# Driverless forklift for pallets

**Who and why**
- Small factories and warehouses buy this truck from our range to move pallets without a driver, among people, in halls that already exist.
- They won't lay tracks or wires in the floor.

**What it must handle**
- Euro pallets (EN 13698-1), entered from the short side: openings 227 mm wide and 100 mm high, either side of a 145 mm block.
- 1000 kg at 600 mm from the fork face, lifted 3 m in 20 s or less.
- Pick-up from floor, racks and closed conveyors, with no room under or beside the pallet.
- Pallets up to 80 mm off their mark sideways.

**Where it must fit**
- At most 1.2 m wide, and 2.9 m high with the forks down.
- Turns square into racking from a 3.7 m aisle, including 200 mm clearance.
- At most 3.7 t without load.

**Duty**
- At least 1.3 m/s with a load on long runs; floors slope up to 2 %.
- An 8-hour shift with 30 full lifts an hour, driving half the time.
- Charges unattended at the customer's 48 V floor contacts, 160 A.
- Dry halls, 5 to 40 °C.

**Safety and service**
- ISO 3691-4.
- If power fails, the truck stops and the load stays up. Staff can then lower it and roll the truck away.
- Forks exchange to ISO 2328, class 2A.
- The battery comes out without an overhead crane.

**Cost and making**
- A middle-priced product: cost matters, after safety and uptime.
- 120 a year.
- We are a steel fabricator with machine tools. This volume pays for no press tools or moulds, and hand finishing of large pieces must stay short.

**Design reasoning**

**What keeps the tail down**

With no room under or beside the pallet, straddle legs are out, although they would save most of the weight. The load must hang ahead of the front wheels, and the truck must balance it. With the fork face 458 mm ahead of the front axle, the load acts at 458 + 600 = 1058 mm, so it pulls with 1.06 t·m.

Battery, drive and frame alone don't hold that. I put five steel slabs of 110 mm around the drive unit, about 940 kg with their centre 1.02 m behind the axle, and three of 85 mm under the battery, about 535 kg at 0.45 m. Together they give 0.96 + 0.24 = 1.2 t·m. One cast counterweight would need a pattern and a heavier hoist. Flame-cut slabs of under 200 kg go in one at a time on M20 tie rods.

My planning mass was 2.9 t. The pieces now add up to about 3.3 t, and I take no ballast out, because the tipping margin rests on it. I estimate the empty truck's centre at 489 mm behind the axle. Then 3310 × 0.489 = 1.62 t·m stands against 1.06, a ratio of 1.53. Both figures are to be confirmed on scales.

**Three metres of lift under a 2.9 m door**

A single mast stage would have to stand taller than the forks' 3 m, so it fails at the door. Two stages do it. Two rams raise the inner mast 1500 mm, and two leaf chains double that at the carriage, taking the fork tops from 50 to 3050 mm. The outer rails end at 2440 mm and the navigation scanner above them at 2591.

The rams are 40 mm. They carry the load twice over because of the chains: (2 × 1210 kg + 155 kg) × 9.81 = 25.3 kN, or 10.1 MPa on 2513 mm². The lift relief valve opens at 13 MPa, which puts 16.3 kN on each ram. Held only at the foot and head, a ram's 3.7 m length, counted as plain 40 mm rod, would buckle at about 19 kN. A strap at 1.9 m ties the barrels to the mast, leaves 1.85 m free, and raises that to about 76 kN. A 5.5 cm³ pump at 2900 rpm moves the rams at 100 mm/s, so a full lift takes 15 s.

The rails are 120 × 50 × 15 channels in S355. The load hangs 740 mm ahead of the chains, a couple of 7.3 kN·m. With the load fully to one side, one rail takes about three quarters of it and bends at about 70 MPa.

For pallets off their mark I could re-aim the whole truck, but that costs time and aisle. Instead the forks slide ±100 mm on two 50 mm rods. At full shift the load's pull and weight together put 9.7 kN on a rod's end, 261 mm from the middle of its bush. That is 2.5 kN·m, or 206 MPa before the forks' own weight, so it is hardened shafting, its grade still to be fixed against fatigue; S235 would leave a factor of 1.04 at most. The mast also tilts 2° forward and 4° back. Its two cylinders pull 495 mm above the pivot with 30.2 kN at 12 MPa, giving 14.9 kN·m against about 10 needed. Deck and nose are set back behind the mast, so that 50 mm stays open at deck height at full back tilt.

**Little weight on the driven wheel**

Driving both front wheels would use the weight where the load puts it. It takes two motors and gearboxes, though, and the 690 mm bay between those wheels already holds pump, motor and tank, 595 mm across. I choose one driven and steered wheel at the rear. At ±90° it turns the truck about the middle of the front axle.

With a full load that wheel keeps (1.62 − 1.06) / 0.9 = 0.62 t, about 14 % of the weight. A 2 % slope plus 2 % rolling resistance needs 4310 × 9.81 × 0.04 = 1.69 kN. The 3 kW motor through 30:1 gives 290 N·m, or 1.87 kN, and the wheel needs a friction of about 0.3. At 2800 rpm the truck runs at 1.5 m/s.

Braking can't rest on that wheel, so each front wheel has a 150 N·m spring brake in its pocket. The pair gives 1.6 kN, or 0.04 g laden. I estimate that the truck tips at 0.096 g at full lift, so these brakes may close at once. The drive wheel's brake closes too, but loses its grip before the truck tips.

Steering is hardest with the truck empty and standing: 0.6 × 17.6 kN × 30 mm = 317 N·m, against 400 from a 750 W servo through 40:1 and a 110/22 gear pair. The motor's leads roll in a U of 75 mm radius on a tray as the unit turns.

A front wheel carries up to 19.4 kN with load and forks shifted. On the 50 mm bearing seat, 51.5 mm from the tyre's middle, that makes 81 MPa. Even tripled by the shoulder's notch, it stays under half the 550 MPa yield of tempered 42CrMo4 bar thick enough for the axle's 140 mm flange. The wheel centres are sand cast, since a pattern is cheap; the tyres are bought.

**Plates with tabs**

At 120 a year the frame is mostly laser-cut S355 plate. Its main uprights locate themselves with tabs in a 20 mm base plate, and all is then welded. Bores for axles and pivots are finished afterwards. The shell is 4 mm sheet, with bumper, ledge and skirt of 6 mm, folded with plain bends. Long screw holes take up the scatter of welding. Small pieces are tumbled; the large panels have their edges brushed by hand, and that labour is still open.

**Eyes, and what happens in the dark**

A laser scanner on the mast head finds the way over people and goods, so the floor needs no tracks. Two safety scanners look out through a slot at the rear corners. The front one sits on a shelf of the frame, 170 mm up. On the mast, 2° of forward tilt would run its beam into the floor within 5 m.

The forks shade that scanner when they are under 300 mm, and a raised load makes the truck tippy, so speed drops to 0.3 m/s outside 300 to 500 mm. Forks first, the limit is 1.0 m/s.

Without power all brakes close, and check and lock valves hold the load; hose-burst valves hold it if a hose fails. A knob under the front deck, which five screws hold, lowers it. A key on the left wing opens the brakes from a small battery of their own.

With the drive wheel left at 90°, the truck would still only turn on the spot. So the steering servo's shaft ends in a 10 mm hexagon above its encoder. With the battery isolated, a crank that is to come with the truck, but isn't in the model yet, reaches it through a plugged hole in the lid. The 317 N·m at the wheel become 317 / (5 × 40) = 1.6 N·m there, about 2 with losses. A quarter turn of the wheel takes 50 turns of the crank, and 53 turns back from either stop set it straight.

Power cables run on the left and signals on a tray over the battery at the right. Mast leads climb in conduits, and the carriage's hoses and cable run over a grooved sheave at 60 mm radius.

**Building and opening it**

The drive unit is built on its plate and lowered in before the ballast. The mast is built on a stand, then shimmed and pinned in the frame. The battery goes in near the end from the left, over the side of the frame, and comes out the same way once the door, side strip and air baffle on that side are off, and the other door and baffle too, for the screws behind them. The hood lifts on a gas spring after two screws.

**Against the brief**

- Load and lift: 1000 kg at 600 mm and 3000 mm travel by calculation; rated-load test to come. Lift time 15 s of 20: met.
- Pallets: 40 mm forks enter the 100 mm opening with 20 mm to the outer blocks; met in size. About 1° of skew uses that up, so the aiming error has to be worked out and tested. Sideways ±100 mm against 80: met.
- No room under or beside the pallet: met, as only the forks reach in.
- Width 1075 mm of 1200 over stop buttons and key, height 2591 mm of 2900: met.
- Aisle: 1.40 m tail radius + 1.73 m to the pallet's corner + 0.2 = 3.33 m of 3.7: met.
- Mass about 3.3 t of 3.7: met, though 14 % over my plan.
- Speed 1.5 m/s against 1.3, body first with the forks at 300 to 500 mm: met. The 2 % slope is met by calculation at steady speed; starting on it with a full load, when the drive wheel needs more grip, is to be tested.
- Shift: 14.4 kWh over 8 h allows 1.8 kW. I count 0.5 for lifting, 0.85 for driving and 0.33 for electronics. That is tight: 7 % is left for reserve and ageing, so the shift isn't shown. It needs a larger battery, or top-ups at the floor contacts during the shift, which the buyer has yet to agree; then a test.
- Charging at 48 V, 160 A: met by the collector's rating; its shoes hang 15 mm above the floor, and the height of the buyer's contacts is still to be asked. No tracks or wires: met.
- ISO 3691-4 and 5 to 40 °C: to be tested.
- Power failure: stopping, holding, lowering and rolling away are provided for. Down a 2 % slope the front brakes' 1.6 kN stand against 0.85 kN. Rolling the empty truck takes at least 0.65 kN, so several people or a tow, and it follows the angle of the drive wheel. Left at 90° it would only turn on the spot and block its aisle, so the wheel is first cranked straight by hand, with about 2 N·m by calculation; to be tried on an empty truck before release.
- Forks to class 2A, 407 mm over the bars: met. Battery out sideways onto a trolley, without a crane: met.
- No press tools or lasting moulds: met, though the wheel centre needs a casting pattern. Hand brushing of the large panels: still to be timed; if it isn't short, a machine must brush the flat blanks. Cost: not costed; parts and labour at 120 a year must be priced before release.

The thinnest margin is tipping. With 1100 kg at full lift and full forward tilt I estimate 0.045 g, barely over the front brakes' 0.04. So forward tilt is locked out above 500 mm. The lift monitor reads height and tilt: above 500 mm it stops the mast at upright, and a mast that leans forward doesn't lift past 500 mm. That lock has to be proven.

design.py (build123d, millimetres) builds the pieces and their assembly, and ends with product, the parts list, where each made piece names the folder of its shop programs. Its other words: bodies: what moves as one, the first standing still; joins: how the copies of a body hold; joints: a tree, each at 0 in the pose drawn; stops: copies that meet at the end of a range; loops: pins that close a linkage; couples: gears, screws, belts and cables; rolls: how it runs on the floor; cables: drawn only; order: each copy with the way it comes from, and how far; show: about six seconds of the product at work; comes_out: pulls right out; along: threaded on before the wire is fixed; carries: the load of its use; yearly: how many are made in a year; spec: the ratings, loads, sizes and flows of such a product; drives: what moves each axis; tools: tool points with their payload; unit: two parts of one bought reducer or screw. Part 1 of 6:

FILE: design.py
"""Driverless counterbalanced pallet stacker, 1000 kg at 600 mm, 3 m lift.

The datum is on the floor under the front axle; x runs along the forks, and -y is the truck's right.
Plates are drawn flat, in the two truck coordinates of the plane that they stand in.
"""
import functools
import math
from collections import namedtuple
from itertools import pairwise

from build123d import *


SIDES = (-1, 1)  # right, left
LEAD_IN = 0.5  # chamfer of bores, spigots and shaft ends
EDGE_BREAK = 0.3  # on cut edges that a hand meets; where it is drawn it is brushed by hand, other plates are milled to it, and small pieces tumbled
SLIP = 0.04  # off a spigot that is pushed in by hand
RUN = 0.06  # off a shaft that runs in a bush
PRESS = 0.1  # on a bush that is pressed in
BUSH_EASE = 0.2  # on its bore, which the press closes by half of this
PITCH = {3: 0.5, 4: 0.7, 5: 0.8, 6: 1, 8: 1.25, 10: 1.5, 12: 1.75, 16: 2, 20: 2.5}
CLEAR = {3: 3.4, 4: 4.5, 5: 5.5, 6: 6.6, 8: 9, 10: 11, 12: 13.5, 16: 17.5, 20: 22}
SINK = {8: (15, 9), 10: (18, 11), 12: (20, 13)}  # counterbores: diameter, depth
SLOT_TRAVEL = 6  # of the shell's long screw holes, which take up the scatter of welding and bending

# Shell
HALF_WIDTH = 500
FLOOR_GAP = 45
DECK_Z = 786  # underside of the decks
PANEL_T, PANEL_R = 4, 5  # sheet and inner bend radius
GUARD_T, GUARD_R = 6, 8
SEAM = 2
NOSE_X, NOSE_CHAMFER = 150, 30
RECESS_X, RECESS_Y, RECESS_Z, APRON_Y = 105, 330, 450, 292  # behind the mast the body is set back: at full back tilt the gap is 50 at the deck and 30 at its least
WING_X = -245  # rear edge of the wings
AXLE_Z, ARCH_R = 185, 205
SKIRT_TOP, SLOT_TOP, LEDGE_Z = 105, 150, 304
LEDGE_TOP = LEDGE_Z + GUARD_T
REAR_X, REAR_CHAMFER = -1365, 200
SIDE_Y = 480
DOOR_TOP, LID_FLANGE = 605, 33
HOOD_X, HOOD_SLOPE, HOOD_FLANGE = -890, 11.5, 36
TAIL_X = -1305
NOSE_PATH = [(WING_X, -HALF_WIDTH), (NOSE_X - NOSE_CHAMFER, -HALF_WIDTH), (NOSE_X, NOSE_CHAMFER - HALF_WIDTH)]
GUARD_PATH = [(WING_X - SEAM, HALF_WIDTH), (REAR_X + REAR_CHAMFER, HALF_WIDTH), (REAR_X, HALF_WIDTH - REAR_CHAMFER)]
TAIL_PATH = [(HOOD_X - 1, SIDE_Y), (-1125, 460), (TAIL_X, 280)]
LEDGE_OPENING, POST_ROOM = [(WING_X, 445), (-940, 445), (-1115, 430), (-1292, 253)], 4
INLET = [(WING_X, 446), (-505, 446), (-420, LEDGE_TOP), (WING_X, LEDGE_TOP)]  # recess in the door, the air inlet
BAFFLE_Y, BAFFLE_X, BAFFLE_TOP = 455, -570, 453
PLUG_WINDOW, PLUG_WINDOW_ALONG, PLUG_WINDOW_Z = (24, 56), 42, 264  # in the bumper's corners
BUTTON_HOLE = 22.3
WING_STOP = (-5, 505)
HOOD_STOP = (-95, 415)  # down the hood, across
ISOLATOR_SPOT, ISOLATOR_BODY, RELEASE_SPOT = (-80, 495), (64, 64, 60), (55, 540)  # on the left wing
BUTTON_Z, KEY_SPOT = (630, 675), (-250, 400)
FAN_Z, FAN_SIZE, FAN_T, FAN_PITCH = 620, 80, 25, 71.5
VENT_SLOT, VENT_PITCH, VENT_COUNT = (56, 6), 11, 6
MARKER_Z, MARKER_SIZE, MARKER_PITCH = 685, (24, 100, 10), 80
AERIAL_SPOT, SOCKET_SPOT, PENDANT_SPOT = (70, -290), (80, -435), (-370, -310)
HINGE_Y, HINGE_LEAF, HINGE_HOLES = 250, (34, 60, 6), [(22, -18), (22, 18)]
HINGE_Z = DECK_Z + PANEL_T + HINGE_LEAF[2]
HOOD_OPEN, HINGE_STOP, CLINCH_HOLE = 80, 16, 8.7  # a gas spring lifts the unscrewed hood, and holds it on the lugs of its hinges
STRUT_L, STRUT_STROKE, STRUT_RISE = 365, 150, 9  # the gas spring: extended, stroke, its balls over their seats
STRUT_FOOT, STRUT_HEAD, STRUT_Y, STRUT_LUG = (-900, 550), (-130, -30), 434, (30, 6)  # x and z on the frame, and from the hood's hinge
WING_SCREW_Z, NOSE_SCREW_Z = (110, 420, 720), (450, 758)
BUMPER_SCREW_Z, BAFFLE_SCREW_Z, DOOR_SCREW_Z, STRIP_SCREW_Z = (175, 225), (345, 420), (480, 580), (635, 725)
SKIRT_SCREW_X, HOOD_SCREW_Y = (-290, -700, -1080), 180
PACKER, PACKER_Z, EYE_HOLE = (36, 80, 2), 160, 24  # the shims between bumper and frame; the lid's holes under the lifting eyes

# Frame
BASE_T, BASE_FRONT = 20, 100
BASE_TOP = FLOOR_GAP + BASE_T
BULKHEAD_X, BULKHEAD_T = -235, 15
BAY_X = BULKHEAD_X + BULKHEAD_T
CABLE_WINDOW, CABLE_WINDOW_Y, CABLE_WINDOW_Z = (300, 70), 250, 735
CHEEK_Y, CHEEK_T = 370, 25  # outer face
BAY_Y = CHEEK_Y - CHEEK_T
CHEEK_WINDOW, CHEEK_WINDOW_AT = (220, 150), (-30, 495)
FRONT_PLATE_X, FRONT_PLATE_T, FRONT_PLATE_TOP = 72, 15, 250
POST_X, POST_T, POST_Y, POST_WAIST, EYE_Y = (-315, -760), 40, 425, 460, 448
STAY_Y, STAY_T, STAY_FOOT, STAY_HEAD = 150, 60, 50, 285  # screws, thickness, half widths: the foot stands in the ballast's shadow, and the head is ballast itself
WELL_D, WALL_T, WALL_Y, WALL_REAR, WALL_FRONT = 430, 25, 240, -1072, -620
CROSS_WALL_T = 20
SILL_T, SILL_TOP = 12, 300  # the side members, which carry the rear ballast's moment to the cheeks
SILL_Y = POST_Y - SILL_T
READER_WINDOW, CHARGE_HOLE, CHARGE_HOLE_AT = 40, 50, (-178, 250)
TAB_L, TAB_H, TAB_PLAY = 60, 15, 0.5  # the uprights stand with tabs in slots of the base plate
BULKHEAD_TABS, CROSS_WALL_TABS, CHEEK_TABS, WALL_TABS, POST_TAB = (-150, 150), (-120, 120), (-120, 30), (-120, 180), (442, 20)
SHELF_Z, SHELF_T, SHELF_Y, SHELF_FRONT = 102, 10, 62, 345  # holds the front scanner level, over the foot of the tilting mast
SHELF_TOP = SHELF_Z + SHELF_T
TRAY_REAR, TRAY_Y, TRAY_Z, TRAY_FLANGE = -620, (-400, -115), 702, 40  # carries the loom over the battery
TRAY_SCREWS, TIE_SLOT, TIE_SLOTS = [(y, TRAY_Z - 27) for y in (-370, -145)], (12, 5), (120, 44, 3, 6)
LOOM_X, LOOM_Z, LOOM_RISE, LOOM_SCREW = (88, 212), 440, 11, 19  # clips of the mast's leads, on cheek and rail

# Ballast and battery
REAR_SLAB_T, REAR_SLABS = 110, 5
REAR_SLAB = [(-645, 280), (-645, 407), (-1040, 407), (-1285, 185)]
SLAB_BAY_X, SLAB_SWING_D = -1080, 410  # the bay of the drive unit, and the room in which its gearbox swings
FRONT_SLAB_T, FRONT_SLABS, FRONT_SLAB, FRONT_SLAB_X = 85, 3, (330, 814), -447
REAR_TIES = [(x, s * y) for x, y in ((-675, 345), (-1205, 160)) for s in SIDES]
FRONT_TIES = [(-312, s * 300) for s in SIDES]  # beside the battery's way out
REAR_SLAB_EYES, FRONT_SLAB_EYES = [(-850, -345), (-850, 345), (-1190, 0)], [(0, s * 250) for s in SIDES]  # M16, for the hoist
TIE_NUT_H, TIE_WASHER_T, TIE_RODS = 18, 3, (625, 300)
BATTERY, BATTERY_FOOT = (270, 740, 335), (270, 810, 8)
BATTERY_X = (WALL_FRONT + POST_X[0] - POST_T / 2) / 2  # it slides out to the left, between cross wall and post, over the ledge and under the loom
BATTERY_SCREWS = [(BATTERY_X + x, s * 388) for x in (-100, 100) for s in SIDES]
BATTERY_Z = BASE_TOP + FRONT_SLABS * FRONT_SLAB_T
BATTERY_POSTS = {"traction -": (-110, 200), "charge +": (-60, 200), "charge -": (-20, 200), "pump -": (20, 200), "main +": (60, 200), "auxiliary": (110, 165), "isolator": (110, 225),
                 "key": (-100, 110), "bus in": (-60, 110), "bus out": (70, 110)}  # all within reach of the left door
SLAB_TOP = BASE_TOP + REAR_SLABS * REAR_SLAB_T
CONTROL_Z, ALU_T = SLAB_TOP + TIE_WASHER_T + TIE_NUT_H, 8
CONTROL_PLATE = [(-1080, 175), (-635, 175), (-635, 410), (-1035, 410), (-1240, 215)]
POWER_PLATE, POWER_Z = (540, 240), 520
POWER_SCREWS = [(s * 255, POWER_Z + k * 105) for s in SIDES for k in SIDES]
BOARD, BOARD_T, BOARD_AT, BOARD_POST = (160, 100), 1.6, (-810, -232), 10
BOARD_HOLES = [(s * 75, k * 45) for s in SIDES for k in SIDES] + [(0, 28), (0, -45)]
OUTPUTS = ("fan", "right marker", "left marker", "right blue lamp", "left blue lamp", "spot lamp", "sounder")
TERMINALS = {**{name: (-58 + 13 * k, 40) for k, name in enumerate(OUTPUTS)}, "bus": (-52, -40), "supply": (58, -40)}  # plug-in headers on the board

# Front wheels; lengths along the axle run outward from the cheek
TYRE_D, TYRE_W, RIM_D = 370, 125, 290
TYRE_PRESS = 0.1  # the band's bore is 0.4 under the rim before pressing, and is drawn stretched
HUB_IN, HUB_OUT = 5, 95
RIM_OUT = HUB_IN + TYRE_W
RIM_LEAD, CUP_PRESS = 12, 0.04  # the narrower land that starts the tyre; how tight the bearing cups sit
RIM_LIP, DISH_D, HUB_D, HUB_RISE, WEB_T = 12, 220, 124, 3, 16
AXLE_FLANGE_D, AXLE_FLANGE_T, AXLE_PCD, AXLE_SPIGOT = 140, 16, 108, 70
TAPER_INNER, TAPER_OUTER = (50, 90, 21.75, 20, 17), (40, 80, 19.75, 18, 16)  # 30210 and 30208: bore, outside, widths
CONE_SEAT, CUP_SEAT, HUB_WAIST, AXLE_WAIST = 16, 60, 72, 46
INNER_ABUTMENT = 82  # the housing shoulder of a 30210: it clears the cage, and leaves the cup a ledge for a drift
AXLE_THREAD, AXLE_PITCH, AXLE_END, AXLE_RELIEF = 35, 1.5, 94, 3  # for a KM 7 lock nut
AXLE_WASHER_T, SEAL_W, AXLE_NUT = 3, 10, (52, 8)
TAB_WASHER, AXLE_KEYWAY, TONGUE_W, TONGUE_R = (44, 57, 1.25), (6, 14.5), 5.8, 15  # MB 7 to DIN 5406; its keyway, wide and from the axis
NUT_SEAT = CUP_SEAT + TAPER_OUTER[2]
CAP_D, CAP_T, CAP_PCD, CAP_BOSS, CAP_RISE, CAP_PILOT, CAP_BORE = 118, 6, 100, 56, 4, 4, 70
WHEEL_BRAKE_D, WHEEL_BRAKE_L, WHEEL_BRAKE_PCD, WHEEL_BRAKE_PLUG_HOLE = 228, 68, 200, 20  # in the wheel's pocket
BRAKE_SEAT, BRAKE_PILOT, BRAKE_PILOT_L, BRAKE_PAD_D = 68, 138, 6, 188  # the wheel's milled seat for the brake's hub
BRAKE_HUB_L, BRAKE_HUB_PCD, SPLINE, SPLINE_PLAY = 20, 160, (24, 12, 180, 188), 0.2  # teeth, their width, root, tip

# Drive and steering
STEER_X, STEER_RANGE, STEER_STOP = -900, 90, 95
DRIVE_D, DRIVE_W, DRIVE_RIM_D, DRIVE_PCD, DRIVE_WEB = 310, 120, 250, 105, 16
DRIVE_Z = DRIVE_D / 2
HELICAL, BEVEL, LAYSHAFT_Y = 4, 7.5, 100  # the gearbox's two stages
CASE_Z, CASE_D, CASE_PCD, CASE_SCREW_ANGLES = 314, 300, 270, (0, 30, 150, 180, 210, 270, 330)
GEAR_Z, GEAR_T, LAND_H, LAND_D = 340, 25, 2, 210  # the land carries the bearing's inner ring, and keeps the teeth off the outer one
MODULE, GEAR_TEETH, PINION_TEETH, BACKLASH = 3, 110, 22, 0.15
PINION_X = MODULE * (GEAR_TEETH + PINION_TEETH) / 2
SLEW_BORE, SLEW_OD, SLEW_W, SLEW_TRACK, SLEW_INNER_PCD, SLEW_OUTER_PCD, SLEW_SCREWS = 160, 295, 35, 227.5, 184, 270, 12
SLEW_Z = GEAR_Z + GEAR_T + LAND_H
SLEW_SEAT, SLEW_RECESS, DRIVE_PLATE_L, DRIVE_PLATE_T, DRIVE_PLATE_HOLE = SLEW_OD + 0.15, 4, 438, 25, 240
DRIVE_PLATE_Z = SLEW_Z + SLEW_W - SLEW_RECESS
DRIVE_PLATE_TOP = DRIVE_PLATE_Z + DRIVE_PLATE_T
WALL_SCREW_X, WALL_DOWEL_X, DOWEL_D = (-145, -25, 95, 215), 35, 10  # from the steering axis
NECK_TOP, NECK_PCD, MOTOR_PILOT = 436, 136, 110
MOTOR_PLATE_D, MOTOR_PLATE_T, MOTOR_PCD, FINGER_W, FINGER_R = 230, 15, 206, 30, 175
MOTOR_Z = NECK_TOP + MOTOR_PLATE_T
MOTOR_D, MOTOR_L, MOTOR_FLANGE_T, MOTOR_SHAFT, BRAKE_D, BRAKE_L = 170, 200, 12, 24, 148, 55
STOP_PIN_D, STOP_PIN_L, STOP_PIN_SEAT, STOP_PIN_R = 20, 45, 18, 165
STOP_PIN_ANGLE = 180 - STEER_STOP - math.degrees(math.asin((FINGER_W + STOP_PIN_D) / 2 / STOP_PIN_R))
REDUCER, REDUCER_PILOT, REDUCER_FLANGE, REDUCER_PCD, REDUCER_L, SERVO_L = 40, 80, 100, 116, 105, 120
CRANK_HEX, CRANK_RISE = 10, 14  # the servo's shaft ends above its encoder, where it is cranked through the lid if power fails
PINION_Z, PINION_W, PINION_L, PINION_HUB, PINION_BORE, KEY_W, KEY_TOP = 343, 25, 56, 46, 22, 6, 13.8
PINION_RECESS, PINION_WASHER = (32, 12), (30, 3)  # the end washer and its screw lie sunk, as the gearbox swings under them
LOOP_R, LOOP_Z = (105, 255), 477  # the motor's leads roll from a drum to a wall, in a U of 7.5 diameters' radius
LOOP_FIXED, LOOP_TURN = 48, 82  # angles about the steering axis: the fixed clamp, and the U with the wheel straight, which moves 26 each way
DRUM_ARC, DRUM_SHELF_R, DRUM_WALL, DRUM_SCREW_R, DRUM_SCREW_ANGLES = (10, 175), 134, 3, 108, (25, 90, 160)
LOOP_WALL_T, LOOP_WALL_ARC, LOOP_TRAY_R, LOOP_TRAY_ARC = 2, (54, 120), (137, 268), (35, 143)
LOOP_POST, LOOP_POST_R, LOOP_POST_ANGLES = 50, 200, (40, 72, 138)  # their screws stand clear of the U's way
TERMINAL_BOX = -50  # its angle on the motor
LOOP_LEADS, LOOP_CLAMP_H, LOOP_SCREWS = ((9, 10), (21, 10), (33, 10), (43, 6), (51, 6)), 60, [(s * 8, 16) for s in SIDES]  # each lead's height in the clamps, and its diameter

# Mast
RAIL_X, RAIL_Y, RAIL_D, RAIL_W, RAIL_T, MAST_TOP = 258, 280, 120, 50, 15, 2440
RAIL_REAR, RAIL_FRONT = RAIL_X - RAIL_D / 2, RAIL_X + RAIL_D / 2
STAGE_GAP = 4  # from rail to rail, across and forward
INNER_X, INNER_Y = RAIL_X + STAGE_GAP, RAIL_Y - RAIL_W - STAGE_GAP
FOOT_Z, FOOT_T = 45, 40
FOOT_DRAIN_Y = 190  # drain holes, by which the plate is also screwed to the mill's table
FOOT_TOP = FOOT_Z + FOOT_T
FOOT_PLATE = [(360, 165), (RAIL_FRONT + 8, 200), (RAIL_FRONT + 8, RAIL_Y), (RAIL_REAR - 6, RAIL_Y)]
STROKE, RAISED = 1500, 140  # of the rams; how far they are out
INNER_Z, HEAD_T = FOOT_TOP + 10 + RAISED, 25
HEAD_Z = MAST_TOP - HEAD_T
TIE_T, TIE_H, TIE_Y, MID_TIE_Z = 25, 120, 255, 1920
TIE_X = RAIL_REAR - TIE_T
INNER_TIE_Z, INNER_TIE_H = 330, 100
CONDUIT, CONDUIT_WALL, CONDUIT_Z = 20, 2, (910, 2150)
BLUE_LAMP_Z, BLUE_LAMP_SIZE, BLUE_LAMP_PITCH = 2235, (84, 44, 14), 66
REFLECTOR_Z, REFLECTOR_D = (2075, 2385), 46
HOUSING, HOUSING_WALL, HOUSING_Z, LIDAR_X = 150, 4, 2360, 88
HOUSING_X = TIE_X - HOUSING / 2
HOUSING_SCREWS = [(s * 45, z) for s in SIDES for z in (2380, 2422)]
LIDAR_PCD = 76
BRACKET_T, LENS_L, LENS_RIM = 8, 35, 14  # the barrels of lamp and camera stand through the bracket, in holes this much narrower than their boxes
BRACKET = [(RAIL_Y, MAST_TOP), (440, MAST_TOP + 10), (HALF_WIDTH, 2410), (HALF_WIDTH, 2200), (430, 2165), (HALF_WIDTH, 2135), (HALF_WIDTH, 1960), (430, 1950), (430, 1850), (RAIL_Y, 1820)]
PIVOT_X, PIVOT_Z, LUG_T, LUG_R = 145, 185, 40, 52
BUSH_BORE, BUSH_OD, BUSH_L, BUSH_FLANGE_D, BUSH_FLANGE_L = 50, 60, 25, 76, 21
PIVOT_SHIM_D, PIVOT_PLAY = 62, 0.5  # shims between lug and bush are chosen to centre the mast and leave this play
PIVOT_SHIM_T = BAY_Y - BUSH_FLANGE_L - RAIL_Y - LUG_T - PIVOT_PLAY
PIN_FLANGE_D, PIN_FLANGE_T, PIN_PCD = 96, 10, 74
TILT_FORWARD, TILT_BACK = 2, 4
TILT_Z, TILT_REAR, TILT_PIN, TILT_EYE_W, TILT_BOSS_D = 680, -122, 25, 30, 55  # the boss clears the lock nut behind the rod's eye
TILT_IN, TILT_OUT = 35, 18  # the cylinders' stroke from upright; the rods are screwed in their eyes until both bottom together
TILT_PIN_L, TILT_HEAD_D, TILT_HEAD_T, TILT_WASHER_T = TILT_EYE_W + 2, 36, 6, 4
TILT_Y = BAY_Y - 1 - TILT_EYE_W / 2
TILT_BOSS_L = TILT_Y - TILT_EYE_W / 2 - 1 - RAIL_Y
TILT_WINDOW = (76, 100)
ROLLER_D, ROLLER_BORE, ROLLER_W, ROLLER_INNER_W, ROLLER_REACH = 89.4, 40, 30, 22, 36
STUB_D, STUB_BASE, STUB_L, STUB_SPIGOT, STUB_SPIGOT_L = 54, 5, 33, 12, 6
PAD_D, PAD_L, PAD_SEAT, PAD_PRESS, PAD_SHIM_T = 28, 16, 12, 0.08, 1.5  # a pad in each stub takes the side thrust, shimmed to 0.5 off the rail's web
CLIP_40, CLIP_25, CLIP_62 = (37.5, 1.75, 1.85), (23.9, 1.2, 1.3), (65, 2, 2.15)  # DIN 471 and 472: groove, thickness, groove width
MAST_ROLLER_Z, CARRIAGE_ROLLER_Z = (290, 940), (430, 880)
RAM_X, RAM_Y, RAM_D, BARREL_D, BARREL_TOP = 254, 108, 40, 55, 2120
SHEAVE_X, SHEAVE_Z, CHAIN_R, CHAIN_D, CHAIN_Y = 268, 2345, 50, 15, 64  # leaf chains BL534, 15 deep and 20 over their pins
SHEAVE_D, SHEAVE_W, SHEAVE_GROOVE, SHEAVE_MOUTH = 132, 38, 24, 54  # the flanges run 4 under the head plate, which keeps a slack chain or hose in its groove
BALL_BEARING, BALL_TRACK = (25, 62, 25.4), 43  # 3305, centred under the chain
SHEAVE_SHOULDER, BEARING_Y = (SHEAVE_W - BALL_BEARING[2]) / 2, CHAIN_Y - BALL_BEARING[2] / 2
HANGER_Y, HANGER_T, HANGER_R, SPACER_D = 21, 20, 35, 35
SPACER_L = BEARING_Y - HANGER_Y - HANGER_T  # of shims, chosen so that the pin's circlips seat
HOSE_D, TRAILING_D, HOSE_R, HOSE_PITCH, HOSE_SHEAVE_W, GROOVE_EASE = 10, 8, 60, 12.5, 39.4, 0.5  # two hoses, and the carriage's cable between them
HOSE_LINES = ((-HOSE_PITCH, HOSE_D), (0, TRAILING_D), (HOSE_PITCH, HOSE_D))
ANCHOR_T, ANCHOR_REACH, ANCHOR_SCREW_Y, CLAMP_PITCH = 20, 258, (-92, -32, 32, 92), 62
ANCHOR_Z = MID_TIE_Z - ANCHOR_T
SADDLE_D, STRAP_D, STRAP_X, STRAP_T, STRAP_SCREWS = BARREL_D + 1, 72, (241, 276), 10, [(250, s * 20) for s in SIDES]
DEAD_X, LIVE_X = SHEAVE_X - CHAIN_R, SHEAVE_X + CHAIN_R  # the two strands of the chains
HOSE_DEAD_X, HOSE_LIVE_X = SHEAVE_X - HOSE_R, SHEAVE_X + HOSE_R
WIRE_SPOT = (320, 128)  # the height encoder's wire, from the foot plate to the carriage

# Carriage and forks
FORK_X, FORK_Z, FORK_Y = 458, 330, 230  # face, top of the blade, middle
FORK_L, FORK_W, FORK_T, FORK_TIP, FORK_TAPER = 1150, 100, 40, 18, 550
FORK_HEEL, FORK_OUTER_HEEL, TIP_L, TIP_IN = 20, 30, 80, 20  # radii of the upset heel; the tip's taper in plan
BAR_T, BAR_H, BAR_Y, BAR_SPAN, BAR_GROUND, LIP, LIP_H, LIP_ANGLE = 30, 75, 320, 407, 76, 16, 13, 20  # ISO 2328 class 2A
LIP_SLOPE = math.tan(math.radians(LIP_ANGLE))
LIP_ROOT = BAR_T - LIP - LIP_H * LIP_SLOPE  # from the bar's back
END_STOP, END_STOP_Z = (13, 50, 6), -42  # a washer on each end of the upper bar stands 10 into the forks' way
NOTCH_Y, NOTCH_W, NOTCH_DEPTH = [s * (FORK_Y + k * 30) for s in SIDES for k in (-1, 0, 1)], 16, 10  # for the forks' latches
BAR_FRONT = FORK_X - FORK_T
BAR_X = BAR_FRONT - BAR_T
BAR_BOTTOM = FORK_Z - FORK_T + BAR_GROUND
BAR_TOP = BAR_BOTTOM + BAR_SPAN
HOOK_H, HOOK_PLAY, HOOK_SLACK = 30, 1, 3  # play on the lip, and under the lower bar
LATCH_PIN, LATCH_THREAD, LATCH_L = 14, 20, 26
GROOVE_W, GROOVE_Z, GROOVE_DEPTH, POCKET_L, POCKET_DEPTH, PHOTOCELL_SCREWS = 8, -9, 6, (60, 130), 34, (15, 38)
GROOVE_PATH = [(FORK_HEEL + 5, -FORK_T / 2), (FORK_L - FORK_TAPER, -FORK_T / 2), (FORK_L - POCKET_L[1], GROOVE_Z)]  # along the blade's neutral fibre, and clear of the heel
CARRIAGE_Y, CARRIAGE_T = INNER_Y - RAIL_W - STAGE_GAP, 25
CARRIAGE_IN = CARRIAGE_Y - CARRIAGE_T
CARRIAGE_REAR, CARRIAGE_FRONT, CARRIAGE_Z, EAR_R = 228, 384, (385, 925), 50
CARRIAGE_TIE_X, CARRIAGE_TIE_Z, CARRIAGE_TIE_T = (282, 380), (545, 770), 20
ROD_X, ROD_Z, ROD_WASHER_D, ROD_WASHER_T = 363, (495, 860), 64, 6
SHIFT, SHIFT_Y, SHIFT_T, SHIFT_REAR = 100, 300, 20, 327
SHIFTER_Z, SHIFTER_D, SHIFTER_PITCH, SHIFTER_FLANGE_T, SHIFTER_PORT_Y = 640, 50, 80, 12, (-100, 115)
BACKREST_X, BACKREST_T, BACKREST_Y, BACKREST_Z = 445, 10, 390, (880, 1080)
BACKREST_SCREW_Z, BACKREST_WINDOW, BACKREST_WINDOWS = (910, 1000), (84, 130), 5

# Load
PALLET, PALLETS, PALLET_BOARD, PALLET_OPENING = (1200, 800, 144), 4, 22, 100
PALLET_X = FORK_X + FORK_HEEL + PALLET[0] / 2
CARTON = (1150, 760, 700)
LAPTOP, LAPTOP_AT, LAPTOP_LEAN = (355, 235, 18), (-428, 98), 24  # lies on the lid

# Bought boxes: length, width, height, plugs, where their window looks, and their place and turn on the plate that carries them
Unit = namedtuple("Unit", "length width height plugs window u v turn")
UNIT_FOOT, UNIT_EAR, PLUG_D, PLUG_L = 5, 14, 14, 12
PLUG_PITCH, PLUG_ROWS = 28, 28  # room to turn an M12 plug of 20; sockets that would stand closer are staggered in two rows
CONTROL_UNITS = {
    "Traction controller": Unit(200, 150, 45, 9, None, -835, 320, 0),
    "Steering controller": Unit(110, 90, 40, 4, None, -1030, 262, 90),
    "Navigation computer": Unit(160, 110, 45, 6, None, -810, -348, 0),
    "Safety controller": Unit(200, 70, 40, 14, None, -965, -293, 90),
    "Network switch": Unit(110, 50, 30, 5, None, -1050, -270, 90),
    "Radio": Unit(70, 60, 25, 3, None, -1135, -85, 90),
    "Vehicle controller": Unit(110, 70, 25, 7, None, -1140, 70, 90),
    "Fuse box": Unit(110, 50, 30, 7, None, -680, -248, 90),
    "Drive monitor": Unit(110, 50, 30, 6, None, -680, 248, 90),
}
POWER_UNITS = {
    "Pump controller": Unit(180, 130, 55, 6, None, -110, 475, 0),
    "Main contactor": Unit(90, 60, 60, 4, None, 60, 590, 0),
    "Main fuse": Unit(70, 40, 35, 2, None, 200, 590, 0),
    "Converter": Unit(120, 80, 45, 3, None, 130, 470, 0),
    "Lift monitor": Unit(165, 50, 30, 11, None, -125, 595, 0),
}
BASE_UNITS = {"Code reader": Unit(60, 50, 50, 1, "foot", -178, 0, 90)}
BULKHEAD_UNITS = {"Brake release": Unit(150, 90, 60, 5, None, 0, 705, 0)}
UNDER_UNITS = {"Charging collector": Unit(150, 70, 20, 0, None, CHARGE_HOLE_AT[0], -CHARGE_HOLE_AT[1], 90)}
DRIVE_UNITS = {"Home switch": Unit(20, 16, 5, 0, None, -160, 0, 90)}
FOOT_UNITS = {
    "Height encoder": Unit(64, 60, 60, 1, None, WIRE_SPOT[0], 112, 90),
    "Tilt sensor": Unit(36, 28, 15, 1, None, 305, -108, 90),
}
BRACKET_UNITS = {
    "Spot lamp": Unit(80, 72, 70, 1, "barrel", -462, 2300, 90),
    "Obstacle camera": Unit(100, 72, 60, 1, "barrel", -462, 2055, 90),
    "Sounder": Unit(64, 64, 40, 1, "foot", -365, 1895, 0),
}
LOWER_BAR_UNITS = {"Pallet camera": Unit(90, 36, 28, 1, "top", 0, BAR_BOTTOM + 45, 0)}
HEEL_Y, HEEL_Z, HEEL_SCREWS = 130, FORK_Z + 18, (40, 65)  # these sensors hang level with the pallet's deck
UPPER_BAR_UNITS = {"Junction box": Unit(210, 28, 22, 7, "top", 0, BAR_TOP - 25, 180)}  # between the forks and behind their faces, its lamps to the front and its sockets down
SHIFT_LOOP_R = 65  # the cables to the junction box hang in a U under the side shift cylinder, and swing as it moves
SHIFT_LOOP_Z = CARRIAGE_TIE_Z[0] + CARRIAGE_TIE_T + TRAILING_D + SHIFT_LOOP_R
SCANNER = Unit(90, 90, 35, 0, None, 0, 0, 0)
REAR_SCANNERS = [SCANNER._replace(u=-1140, v=s * 425, turn=90 - s * 67.5) for s in SIDES]
FRONT_SCANNER = SCANNER._replace(u=300, v=0, turn=-90)  # its plane lies level, 170 above the floor
TOE_SENSOR = Unit(56, 40, 30, 1, "top", 255, 170, 90)  # on each pivot lug, for the floor ahead of the tyre, which the rail hides from the front scanner
PUMP_AT, PUMP_Z, PUMP_BLOCK, PUMP_FOOT_HOLES = (-55, 0), 105, (130, 100, 190), [(s * 80, k * 30) for s in SIDES for k in SIDES]
VALVE_BLOCK, FRONT_PORTS, TOP_PORTS = (130, 250, 70), (68, RAM_Y), [(x, s * 95) for s in SIDES for x in (-35, 25)]
PUMP_FLANGE, FLANGE_HOLES, VALVE_HOLES = (130, 170, 10), [(s * 52, k * 70) for s in SIDES for k in SIDES], [(s * 32, k * 25) for s in SIDES for k in SIDES]
GAUGE_PORT, GAUGE_THREAD, GAUGE_L = (40, 60), 14, 55  # ISO 6149 M14 x 1.5, between lock valve and rams
LOWERING_KNOB = (40, -60, 65)  # the needle valve that lowers the load by hand


# ---------------------------------------------------------------- helpers
X, Y, Z = Vector(1, 0, 0), Vector(0, 1, 0), Vector(0, 0, 1)
UP = (Align.CENTER, Align.CENTER, Align.MIN)
CUT = Mode.SUBTRACT


def at(point, way=Z, along=None):
    """A place whose z points that way."""
    return Location(Plane(point, x_dir=along, z_dir=way))


def lengthwise(y, t=0, side=1):
    """For a plate drawn in x and z, with its outer face at side * y."""
    return at((0, y if side > 0 else t - y, 0), -Y, X)


def crosswise(x):
    """For a plate drawn in y and z, with its rear face at x."""
    return at((x, 0, 0), X, Y)


def both(half):
    """An outline from its half on one side of the x axis."""
    return [*half, *[(x, -y) for x, y in reversed(half)]]


def circle(d, angles):
    """Points on a pitch circle: at these angles, or so many, evenly spaced."""
    angles = [360 * k / angles for k in range(angles)] if isinstance(angles, int) else angles
    return [(d / 2 * math.cos(math.radians(a)), d / 2 * math.sin(math.radians(a))) for a in angles]


def on(z, points):
    return [(u, v, z) for u, v in points]


def block(x0, x1, y0, y1, z0, z1, mode=Mode.ADD):
    with Locations((x0, y0, z0)):
        Box(x1 - x0, y1 - y0, z1 - z0, align=Align.MIN, mode=mode)


def boss(points, way, d, length, mode=Mode.ADD):
    with Locations(*[at(p, way) for p in points]):
        Cylinder(d / 2, length, align=UP, mode=mode)


def drill(points, way, d, depth):
    """Holes that start at the points and go that way."""
    boss(points, way, d, depth, CUT)


def bore(points, d, t):
    """Fitting holes through a plate of this thickness, with a lead-in at both ends."""
    r = d / 2
    with Locations(*points):
        add(revolve(section([(0, 0), (r + LEAD_IN, 0), (r, LEAD_IN), (r, t - LEAD_IN), (r + LEAD_IN, t), (0, t)]), Axis.Z, mode=Mode.PRIVATE), mode=CUT)


def holes(points, d):
    """Round holes in the sketch at hand."""
    with Locations(*points):
        Circle(d / 2, mode=CUT)


def slots(points, way, along, d, depth):
    """Long holes that start at the points and go that way."""
    with BuildSketch(*[Plane(p, x_dir=along, z_dir=way) for p in points]) as long_holes:
        SlotCenterToCenter(SLOT_TRAVEL, d)
    extrude(long_holes.sketch, depth, dir=way, mode=CUT)


def tabs(places, edge=BASE_TOP, length=TAB_L):
    """Tabs under the lower edge of the sketch at hand."""
    with Locations(*[(u, edge) for u in places]):
        Rectangle(length, TAB_H, align=(Align.CENTER, Align.MAX))


def tab_slots(points, length, width, play=TAB_PLAY):
    with Locations(*points):
        Rectangle(length + 2 * play, width + 2 * play, mode=CUT)


def section(profile):
    """The half section of a round piece, from (radius, height) points."""
    with BuildSketch(Plane.XZ) as half:
        Polygon(*profile, align=None)
    return half.sketch


def groove(z, width, d, outside):
    """Cuts a ring groove from z up, between two diameters."""
    revolve(section([(d / 2, z), (outside / 2, z), (outside / 2, z + width), (d / 2, z + width)]), Axis.Z, mode=CUT)


def band(points, t, r):
    """The section of a bent sheet: points are the corners of its outer face, and it bends to the left."""
    points = [Vector(p) for p in points]
    lefts = [Z.cross(b - a).normalized() for a, b in pairwise(points)]
    inner = [p + (m + n) * (t / (1 + m.dot(n))) for p, m, n in zip(points, lefts[:1] + lefts, lefts + lefts[-1:])]
    with BuildSketch() as strip:
        with BuildLine():
            FilletPolyline(points, radius=r + t)
            FilletPolyline(inner, radius=r)
            Line(points[0], inner[0])
            Line(points[-1], inner[-1])
        make_face()
    return strip.sketch


def break_edges(sheet, t, size):
    """Chamfers the sheet at hand where its two skins meet its cut faces, but not at round holes; a size of 0 leaves it as cut."""
    if size:
        is_cut = lambda face: any(abs(edge.length - t) < 0.01 for edge in face.edges()) and face.area < t * face.outer_wire().length / 2
        borders = [edge for face in sheet.faces() if not is_cut(face) for edge in face.edges() if not edge.is_closed]
        chamfer([edge for edge in borders if sum(map(edge.is_same, borders)) == 1], size)


def break_ends(bar):
    """Chamfers both sawn ends of the bar at hand, which lies along y."""
    chamfer(bar.edges().filter_by(Axis.Y, reverse=True), EDGE_BREAK)


def sector(inner, outer, start, end):
    """A part of a ring, between two angles."""
    corners = [circle(2 * r, (start, (start + end) / 2, end)) for r in (inner, outer)]
    with BuildSketch() as part:
        with BuildLine():
            for arc in corners:
                ThreePointArc(*arc)
            for k in (0, 2):
                Line(corners[0][k], corners[1][k])
        make_face()
    return part.sketch


def teeth(count):
    """An involute spur gear of 20 degrees, with a tooth on +x."""
    pitch = MODULE * count / 2
    base, tip, root = pitch * math.cos(math.radians(20)), pitch + MODULE, pitch - 1.25 * MODULE
    involute = lambda r: math.tan(math.acos(base / r)) - math.acos(base / r)
    half = lambda r: (math.pi * MODULE / 2 - BACKLASH) / (2 * pitch) + involute(pitch) - involute(max(r, base))
    spot = lambda r, a: (r * math.cos(a), r * math.sin(a))
    start = max(root, base)
    radii = (start, (start + tip) / 2, tip)
    step = 2 * math.pi / count
    with BuildLine() as tooth:
        for s in SIDES:
            ThreePointArc(*[spot(r, s * half(r)) for r in radii])
            if root < base:
                Line(spot(root, s * half(root)), spot(base, s * half(base)))
        ThreePointArc(spot(tip, -half(tip)), spot(tip, 0), spot(tip, half(tip)))
        ThreePointArc(spot(root, half(root)), spot(root, step / 2), spot(root, step - half(root)))
    return Face(Wire([place * edge for place in PolarLocations(0, count) for edge in tooth.edges()]))


def seat(unit):
    """A bought box's place on its plate."""
    return Pos(unit.u, unit.v) * Rot(0, 0, unit.turn)


def own_ears(unit):
    rows = (10 - unit.width / 2, unit.width / 2 - 10) if unit.width > 100 else (0,)
    return [(s * (unit.length + UNIT_EAR) / 2, v) for s in SIDES for v in rows]


def ears(*units):
    """The M5 screws of bought boxes, on their plate."""
    return [tuple((seat(unit) * Pos(p)).position)[:2] for unit in units for p in own_ears(unit)]


def plug_place(unit, k):
    """The foot of a box's plug: on its top, or on its side if the top is a window."""
    pitch = unit.length / unit.plugs
    along = (k + 0.5) * pitch - unit.length / 2
    if unit.window == "top":
        return at((along, unit.width / 2, UNIT_FOOT + unit.height / 2), Y)
    return Pos(along, SIDES[k % 2] * PLUG_ROWS / 2 if pitch < PLUG_PITCH else 0, UNIT_FOOT + unit.height)


def hood_underside(x):
    slope = math.radians(HOOD_SLOPE)
    return HINGE_Z - (HINGE_LEAF[2] + PANEL_T) / math.cos(slope) - (HOOD_X - x) * math.tan(slope)


# Places that pieces share
HOOD = Pos(HOOD_X, 0, HINGE_Z) * Rot(0, -HOOD_SLOPE, 0)
HOOD_SCREW_Z = round(hood_underside(TAIL_X)) - 20
MARKERS = [at((NOSE_X - NOSE_CHAMFER / 2, s * (HALF_WIDTH - NOSE_CHAMFER / 2), MARKER_Z), (1, s, 0), (-s, 1, 0)) for s in SIDES]
CORNER_X, CORNER_Y = (TAIL_PATH[1][0] + TAIL_X) / 2, (TAIL_PATH[1][1] + TAIL_PATH[2][1]) / 2  # the middle of the tail's cut corners
BUTTONS = [at((CORNER_X, -CORNER_Y, z), (-1, -1, 0), (1, -1, 0)) for z in BUTTON_Z]
GRILLE = at((CORNER_X, CORNER_Y, FAN_Z), (1, -1, 0), (1, 1, 0))
FAN_HOLES = [(s * FAN_PITCH / 2, k * FAN_PITCH / 2) for s in SIDES for k in SIDES]
DECK_SCREWS = [(BULKHEAD_X + BULKHEAD_T / 2, y) for y in (-440, 0, 440)] + [(110, s * (CHEEK_Y - CHEEK_T / 2)) for s in SIDES]
WALL_SCREWS = [(x, s * (WALL_Y + WALL_T / 2)) for x in WALL_SCREW_X for s in SIDES]
WALL_DOWELS = [(WALL_DOWEL_X, s * (WALL_Y + WALL_T / 2)) for s in SIDES]
STOP_PINS = circle(2 * STOP_PIN_R, (-STOP_PIN_ANGLE, STOP_PIN_ANGLE))
DIAGONAL = (45, 135, 225, 315)
REDUCER_SCREWS = [(PINION_X + x, y) for x, y in circle(REDUCER_PCD, DIAGONAL)]
PUMP_SCREWS = [(PUMP_AT[0] + x, PUMP_AT[1] + y) for x, y in PUMP_FOOT_HOLES]
PIN_SCREWS = [(PIVOT_X + x, PIVOT_Z + z) for x, z in circle(PIN_PCD, DIAGONAL)]
RAMS = [(RAM_X, s * RAM_Y) for s in SIDES]
WHEEL_BRAKE_SCREWS, WHEEL_BRAKE_PLUG = circle(WHEEL_BRAKE_PCD, (60, 120, 240, 300)), (-WHEEL_BRAKE_PCD / 2, 0)
BRAKE_HUB_SCREWS = circle(BRAKE_HUB_PCD, (15, 75, 135, 195, 255, 315))
DRUM_SCREWS, LOOP_POSTS = circle(2 * DRUM_SCREW_R, DRUM_SCREW_ANGLES), circle(2 * LOOP_POST_R, LOOP_POST_ANGLES)
LOOP_CLAMP_SEATS = [Rot(0, 0, angle - 90) * Pos(0, r) for r, angle in zip(LOOP_R, (0, LOOP_FIXED))]  # on the motor, on the tray
LOOP_CLAMP_HOLES = [[tuple((clamp * Pos(p)).position)[:2] for p in LOOP_SCREWS] for clamp in LOOP_CLAMP_SEATS]
STRUT_ENDS = [(HOOD * Pos(STRUT_HEAD[0], STRUT_Y, STRUT_HEAD[1])).position, Vector(STRUT_FOOT[0], STRUT_Y, STRUT_FOOT[1])]
STRUT_WAY, STRUT_SHUT = (STRUT_ENDS[0] - STRUT_ENDS[1]).normalized(), (STRUT_ENDS[0] - STRUT_ENDS[1]).length
ANCHOR_SCREWS = [(TIE_X + TIE_T / 2, y) for y in ANCHOR_SCREW_Y]
LOCK_X = BAR_FRONT - LIP / 2


# ---------------------------------------------------------------- frame
def make_base_plate():
    edge = HALF_WIDTH - GUARD_T
    corner = GUARD_T * math.tan(math.radians(22.5))
    outline = [(BASE_FRONT, CHEEK_Y), (BAY_X, CHEEK_Y), (BAY_X, edge), (REAR_X + REAR_CHAMFER + corner, edge), (REAR_X + GUARD_T, HALF_WIDTH - REAR_CHAMFER - corner)]
    with BuildPart() as plate:
        with BuildSketch() as flat:
            Polygon(*both(outline), align=None)
            fillet(flat.vertices().filter_by_position(Axis.X, REAR_X, STEER_X), 2 * GUARD_R)
            holes([(STEER_X, 0)], WELL_D)
            holes([(unit.u, unit.v) for unit in BASE_UNITS.values()], READER_WINDOW)
            holes([CHARGE_HOLE_AT], CHARGE_HOLE)
            holes(REAR_TIES + FRONT_TIES, 20)
            holes(PUMP_SCREWS, 10)
            tab_slots([(BULKHEAD_X + BULKHEAD_T / 2, y) for y in BULKHEAD_TABS], BULKHEAD_T, TAB_L)
            tab_slots([(WALL_FRONT - CROSS_WALL_T / 2, y) for y in CROSS_WALL_TABS], CROSS_WALL_T, TAB_L)
            tab_slots([(x, s * (CHEEK_Y - CHEEK_T / 2)) for x in CHEEK_TABS for s in SIDES], TAB_L, CHEEK_T)
            tab_slots([(STEER_X + x, s * (WALL_Y + WALL_T / 2)) for x in WALL_TABS for s in SIDES], TAB_L, WALL_T)
            tab_slots([(x, s * POST_TAB[0]) for x in POST_X for s in SIDES], POST_T, POST_TAB[1], 2 * TAB_PLAY)
        extrude(amount=BASE_T)
        drill(on(BASE_T, ears(*REAR_SCANNERS, *BASE_UNITS.values())), -Z, 5, 12)
        drill([(u, -v, 0) for u, v in ears(*UNDER_UNITS.values())], Z, 5, 12)
        for s in SIDES:  # for the skirt
            drill([(x, s * edge, BASE_T / 2) for x in SKIRT_SCREW_X], Y * -s, 8, 20)
            drill([(REAR_X + GUARD_T, s * STAY_Y, BASE_T / 2)], X, 8, 20)
    return plate.part


def make_bulkhead():
    edge = HALF_WIDTH - PANEL_T
    with BuildPart() as plate:
        with BuildSketch():
            Polygon((-edge, BASE_TOP), (edge, BASE_TOP), (edge, DECK_Z), (-edge, DECK_Z), align=None)
            with Locations(*[(s * CABLE_WINDOW_Y, CABLE_WINDOW_Z) for s in SIDES]):
                RectangleRounded(*CABLE_WINDOW, 15, mode=CUT)
            tabs(BULKHEAD_TABS)
            holes(POWER_SCREWS, 8)
            holes(TRAY_SCREWS, 6)
            holes(ears(*BULKHEAD_UNITS.values()), 5)
        extrude(amount=BULKHEAD_T)
        for s in SIDES:
            drill([(s * edge, z, BULKHEAD_T / 2) for z in WING_SCREW_Z], X * -s, 6, 16)
        drill([(y, DECK_Z, BULKHEAD_T / 2) for x, y in DECK_SCREWS if x < 0], -Y, 6, 16)
    return plate.part


def make_cheek():
    """Carries a stub axle with its brake, a mast pivot and a tilt cylinder."""
    front, nose = NOSE_X - PANEL_T, PIVOT_X + LUG_R + 3
    low, high, back = TILT_Z - 45, TILT_Z + 50, TILT_REAR + 27
    with BuildPart() as plate:
        with BuildSketch():
            Polygon((BAY_X, BASE_TOP), (BASE_FRONT + 25, BASE_TOP), (nose, PIVOT_Z - 45), (nose, PIVOT_Z + 45), (front, PIVOT_Z + 100), (front, low), (back, low), (back, high), (front, high), (front, DECK_Z), (BAY_X, DECK_Z), align=None)
            with Locations(CHEEK_WINDOW_AT):
                RectangleRounded(*CHEEK_WINDOW, 40, mode=CUT)
            holes([(x, AXLE_Z + z) for x, z in circle(AXLE_PCD, 6)], 12)
            holes([(x, AXLE_Z + z) for x, z in WHEEL_BRAKE_SCREWS], CLEAR[8])
            holes([(WHEEL_BRAKE_PLUG[0], AXLE_Z)], WHEEL_BRAKE_PLUG_HOLE)
            holes([(LOOM_X[0] + LOOM_SCREW, LOOM_Z)], 5)
            tabs(CHEEK_TABS)
        extrude(amount=CHEEK_T)
        bore([(0, AXLE_Z)], AXLE_SPIGOT, CHEEK_T)
        bore([(PIVOT_X, PIVOT_Z)], BUSH_OD, CHEEK_T)
        bore([(TILT_REAR, TILT_Z)], TILT_PIN, CHEEK_T)
        drill([(front, z, CHEEK_T / 2) for z in NOSE_SCREW_Z], -X, 6, 16)
        drill([(DECK_SCREWS[-1][0], DECK_Z, CHEEK_T / 2)], -Y, 6, 16)
    return plate.part


def make_front_plate():
    with BuildPart() as plate:
        with BuildSketch():
            Rectangle(2 * BAY_Y, FRONT_PLATE_TOP - BASE_TOP, align=(Align.CENTER, Align.MIN))
            tab_slots([(0, SHELF_Z + SHELF_T / 2 - BASE_TOP)], TAB_L, SHELF_T)
        extrude(amount=FRONT_PLATE_T)
    return plate.part


def make_scanner_shelf():
    rear = FRONT_PLATE_X + FRONT_PLATE_T
    with BuildPart() as shelf:
        with BuildSketch() as flat:
            Polygon(*both([(SHELF_FRONT, SHELF_Y), (rear, SHELF_Y), (rear, TAB_L / 2), (rear - SHELF_T, TAB_L / 2)]), align=None)
            fillet(flat.vertices().group_by(Axis.X)[-1], 10)
            holes(ears(FRONT_SCANNER), 5)
        extrude(amount=SHELF_T)
    return shelf.part


def make_cross_wall():
    with BuildPart() as plate:
        with BuildSketch():
            Rectangle(2 * SILL_Y, DRIVE_PLATE_Z - BASE_TOP, align=(Align.CENTER, Align.MIN))
            tabs(CROSS_WALL_TABS, 0)
        extrude(amount=CROSS_WALL_T)
    return plate.part


def make_side_member():
    rear = POST_X[1] - POST_T / 2
    with BuildPart() as plate:
        with BuildSketch():
            Polygon((rear, BASE_TOP), (BULKHEAD_X, BASE_TOP), (BULKHEAD_X, SILL_TOP), (rear, SILL_TOP), align=None)
        extrude(amount=SILL_T)
    return plate.part

def make_drive_wall():
    rear, front = WALL_REAR - STEER_X, WALL_FRONT - CROSS_WALL_T - STEER_X
    with BuildPart() as plate:
        with BuildSketch():
            Polygon((rear, BASE_TOP), (front, BASE_TOP), (front, DRIVE_PLATE_Z), (rear, DRIVE_PLATE_Z), align=None)
            tabs(WALL_TABS)
        extrude(amount=WALL_T)
        drill([(x, DRIVE_PLATE_Z, WALL_T / 2) for x in WALL_SCREW_X], -Y, 12, 32)
        drill([(WALL_DOWEL_X, DRIVE_PLATE_Z, WALL_T / 2)], -Y, DOWEL_D, 20)
    return plate.part


def make_post():
    """Takes a lifting eye; waisted for the scanners' beam, stepped for bumper, air baffle and door."""
    guard, baffle, door = HALF_WIDTH - GUARD_T - PACKER[2], BAFFLE_Y - PANEL_T, SIDE_Y - PANEL_T
    steps = [(POST_WAIST, BASE_TOP, SLOT_TOP + 5), (guard, SLOT_TOP + 5, LEDGE_Z), (baffle, LEDGE_Z, BAFFLE_TOP + 4), (door, BAFFLE_TOP + 4, DECK_Z - 36), (door - 6, DECK_Z - 36, DECK_Z)]
    with BuildPart() as post:
        with BuildSketch():
            Polygon((POST_Y, BASE_TOP), *[(y, z) for y, *span in steps for z in span], (POST_Y, DECK_Z), align=None)
            tabs(POST_TAB[:1], length=POST_TAB[1])
        extrude(amount=POST_T / 2, both=True)
        drill([(guard, z, 0) for z in BUMPER_SCREW_Z], -X, 8, 22)
        drill([(baffle, z, 0) for z in BAFFLE_SCREW_Z], -X, 6, 16)
        drill([(door, z, 0) for z in DOOR_SCREW_Z + STRIP_SCREW_Z], -X, 6, 16)
        drill([(EYE_Y, DECK_Z, 0)], -Y, 20, 40)
    return post.part


def make_bumper_stay():
    """A tee behind the bumper; only its foot crosses the scanners' plane."""
    neck = SLOT_TOP + 5
    half = [(STAY_FOOT, BASE_TOP), (STAY_FOOT, neck), (STAY_HEAD, neck), (STAY_HEAD, LEDGE_Z)]
    with BuildPart() as stay:
        with BuildSketch() as flat:
            Polygon(*half, *[(-y, z) for y, z in reversed(half)], align=None)
            fillet([flat.vertices().sort_by_distance((s * STAY_FOOT, neck))[0] for s in SIDES], 12)
        extrude(amount=STAY_T)
        drill([(s * STAY_Y, z, 0) for s in SIDES for z in BUMPER_SCREW_Z], Z, 8, 22)
    return stay.part


def strut_lug(reach):
    """A flat lug for a ball stud of the gas spring; the origin is in its hole."""
    width, t = STRUT_LUG
    with BuildPart() as lug:
        with BuildSketch():
            Circle(width / 2)
            Rectangle(reach, width, align=(Align.MIN, Align.CENTER))
            holes([(0, 0)], 6)
        extrude(amount=t)
    return lug.part


def make_strut_arm():
    return strut_lug(POST_X[1] - POST_T / 2 - STRUT_FOOT[0])


def make_strut_lug():
    return strut_lug(-STRUT_HEAD[1] - HINGE_LEAF[2] - PANEL_T)


def make_cable_tray():
    """Its top is z = 0; the leads are tied down through its slots."""
    right, left = TRAY_Y
    with BuildPart() as tray:
        extrude(lengthwise(left) * band([(BULKHEAD_X, -TRAY_FLANGE), (BULKHEAD_X, 0), (TRAY_REAR, 0)], PANEL_T, PANEL_R), left - right, dir=-Y)
        with BuildSketch():
            with Locations(((TRAY_REAR + BULKHEAD_X) / 2, (right + left) / 2)):
                with GridLocations(*TIE_SLOTS):
                    SlotOverall(*TIE_SLOT)
        extrude(amount=-PANEL_T, mode=CUT)
        drill([(BULKHEAD_X, y, z - TRAY_Z) for y, z in TRAY_SCREWS], -X, CLEAR[6], PANEL_T)
    return tray.part


def make_rear_slab():
    with BuildPart() as slab:
        with BuildSketch() as flat:
            Polygon(*both([(SLAB_BAY_X, REAR_SLAB[0][1]), *REAR_SLAB]), align=None)
            fillet(flat.vertices(), 12)
            holes([(STEER_X, 0)], SLAB_SWING_D)
            holes(REAR_TIES, CLEAR[20])
        extrude(amount=REAR_SLAB_T)
        drill(on(REAR_SLAB_T, REAR_SLAB_EYES), -Z, 16, 36)
    return slab.part


def make_front_slab():
    with BuildPart() as slab:
        with BuildSketch():
            RectangleRounded(*FRONT_SLAB, 12)
            holes([(x - FRONT_SLAB_X, y) for x, y in FRONT_TIES], CLEAR[20])
        extrude(amount=FRONT_SLAB_T)
        drill([(x - FRONT_SLAB_X, y, FRONT_SLAB_T) for x, y in BATTERY_SCREWS], -Z, 12, 28)
        drill(on(FRONT_SLAB_T, FRONT_SLAB_EYES), -Z, 16, 36)
    return slab.part


def make_control_plate():
    with BuildPart() as plate:
        with BuildSketch() as flat:
            Polygon(*both(CONTROL_PLATE), align=None)
            fillet(flat.vertices(), 10)
            holes(REAR_TIES, CLEAR[20])
            holes(ears(*CONTROL_UNITS.values()), 5)
            holes([(BOARD_AT[0] + x, BOARD_AT[1] + y) for x, y in BOARD_HOLES], 3)
        extrude(amount=ALU_T)
    return plate.part


def make_power_plate():
    with BuildPart() as plate:
        with BuildSketch():
            with Locations((0, POWER_Z)):
                RectangleRounded(*POWER_PLATE, 10)
            holes(POWER_SCREWS, CLEAR[8])
            holes(ears(*POWER_UNITS.values()), 5)
        extrude(amount=ALU_T)
    return plate.part


def make_io_board():
    with BuildPart() as board:
        with BuildSketch():
            Rectangle(*BOARD)
            holes(BOARD_HOLES, 3.2)
        extrude(amount=BOARD_T)
    return board.part


# ---------------------------------------------------------------- shell
def make_nose(edge=EDGE_BREAK):
    """Both wings and the front, with the wheel arches."""
    with BuildPart() as nose:
        extrude(Pos(0, 0, FLOOR_GAP) * band(both(NOSE_PATH), PANEL_T, PANEL_R), DECK_Z - FLOOR_GAP, dir=Z)
        with BuildSketch(Plane.XZ) as arch:
            Polygon((-ARCH_R, 0), (2 * NOSE_X, 0), (2 * NOSE_X, AXLE_Z + ARCH_R), (-ARCH_R, AXLE_Z + ARCH_R), align=None)
            fillet(arch.vertices().group_by(Axis.X)[0].sort_by(Axis.Y)[-1], ARCH_R)
        extrude(amount=HALF_WIDTH, both=True, mode=CUT)
        with BuildSketch(Plane.YZ.offset(NOSE_X)):  # for the tilt rods
            with Locations(*[(s * TILT_Y, TILT_Z) for s in SIDES]):
                RectangleRounded(*TILT_WINDOW, 15)
            with Locations((0, DECK_Z)):  # behind the mast
                RectangleRounded(2 * RECESS_Y, 2 * (DECK_Z - RECESS_Z), 15)
        extrude(amount=-PANEL_T, mode=CUT)
        break_edges(nose, PANEL_T, edge)
        for s, marker in zip(SIDES, MARKERS):
            drill([(WING_STOP[0], s * HALF_WIDTH, WING_STOP[1])], Y * -s, BUTTON_HOLE, PANEL_T)
            slots([(BULKHEAD_X + BULKHEAD_T / 2, s * HALF_WIDTH, z) for z in WING_SCREW_Z], Y * -s, X, CLEAR[6], PANEL_T)
            slots([(NOSE_X, s * (CHEEK_Y - CHEEK_T / 2), z) for z in NOSE_SCREW_Z], -X, Y, CLEAR[6], PANEL_T)
            drill([marker.position + Z * (k * MARKER_PITCH / 2) for k in SIDES], (-1, -s, 0), 4, PANEL_T)
            drill([marker.position], (-1, -s, 0), 8, PANEL_T)
        drill([(x, HALF_WIDTH, z) for x, z in (ISOLATOR_SPOT, RELEASE_SPOT)], -Y, BUTTON_HOLE, PANEL_T)
    return nose.part


def make_skirt(edge=EDGE_BREAK):
    with BuildPart() as skirt:
        extrude(band(both(GUARD_PATH), GUARD_T, GUARD_R), SKIRT_TOP - FLOOR_GAP, dir=Z)
        break_edges(skirt, GUARD_T, edge)
        for s in SIDES:
            slots([(x, s * HALF_WIDTH, BASE_T / 2) for x in SKIRT_SCREW_X], Y * -s, X, CLEAR[8], GUARD_T)
            slots([(REAR_X, s * STAY_Y, BASE_T / 2)], X, Y, CLEAR[8], GUARD_T)
    return skirt.part


def make_bumper(edge=EDGE_BREAK):
    with BuildPart() as bumper:
        extrude(band(both(GUARD_PATH), GUARD_T, GUARD_R), LEDGE_Z - SLOT_TOP, dir=Z)
        for s in SIDES:
            with BuildSketch(Plane((REAR_X + REAR_CHAMFER, s * HALF_WIDTH, PLUG_WINDOW_Z - SLOT_TOP), x_dir=(-1, -s, 0), z_dir=(-1, s, 0))):
                with Locations((PLUG_WINDOW_ALONG, 0)):
                    RectangleRounded(*PLUG_WINDOW, 6)
            extrude(amount=-GUARD_T, mode=CUT)
        break_edges(bumper, GUARD_T, edge)
        for s in SIDES:
            slots([(x, s * HALF_WIDTH, z - SLOT_TOP) for x in POST_X for z in BUMPER_SCREW_Z], Y * -s, X, CLEAR[8], GUARD_T)
            slots([(REAR_X, s * STAY_Y, z - SLOT_TOP) for z in BUMPER_SCREW_Z], X, Y, CLEAR[8], GUARD_T)
    return bumper.part


def make_ledge(edge=EDGE_BREAK):
    with BuildPart() as ledge:
        with BuildSketch() as flat:
            Polygon(*both(GUARD_PATH), align=None)
            fillet(flat.vertices().filter_by_position(Axis.X, REAR_X, STEER_X), GUARD_R + GUARD_T)
            Polygon(*both(LEDGE_OPENING), align=None, mode=CUT)
            with Locations(*[(x, 0) for x in POST_X]):
                Rectangle(POST_T + 2 * POST_ROOM, 2 * (SIDE_Y - SEAM), mode=CUT)
        extrude(amount=GUARD_T)
        break_edges(ledge, GUARD_T, edge)
    return ledge.part


def wall_section(height, edge):
    with BuildSketch() as wall:
        Rectangle(PANEL_T, height, align=Align.MIN)
        if edge:
            chamfer(wall.vertices(), edge)
    return wall.sketch
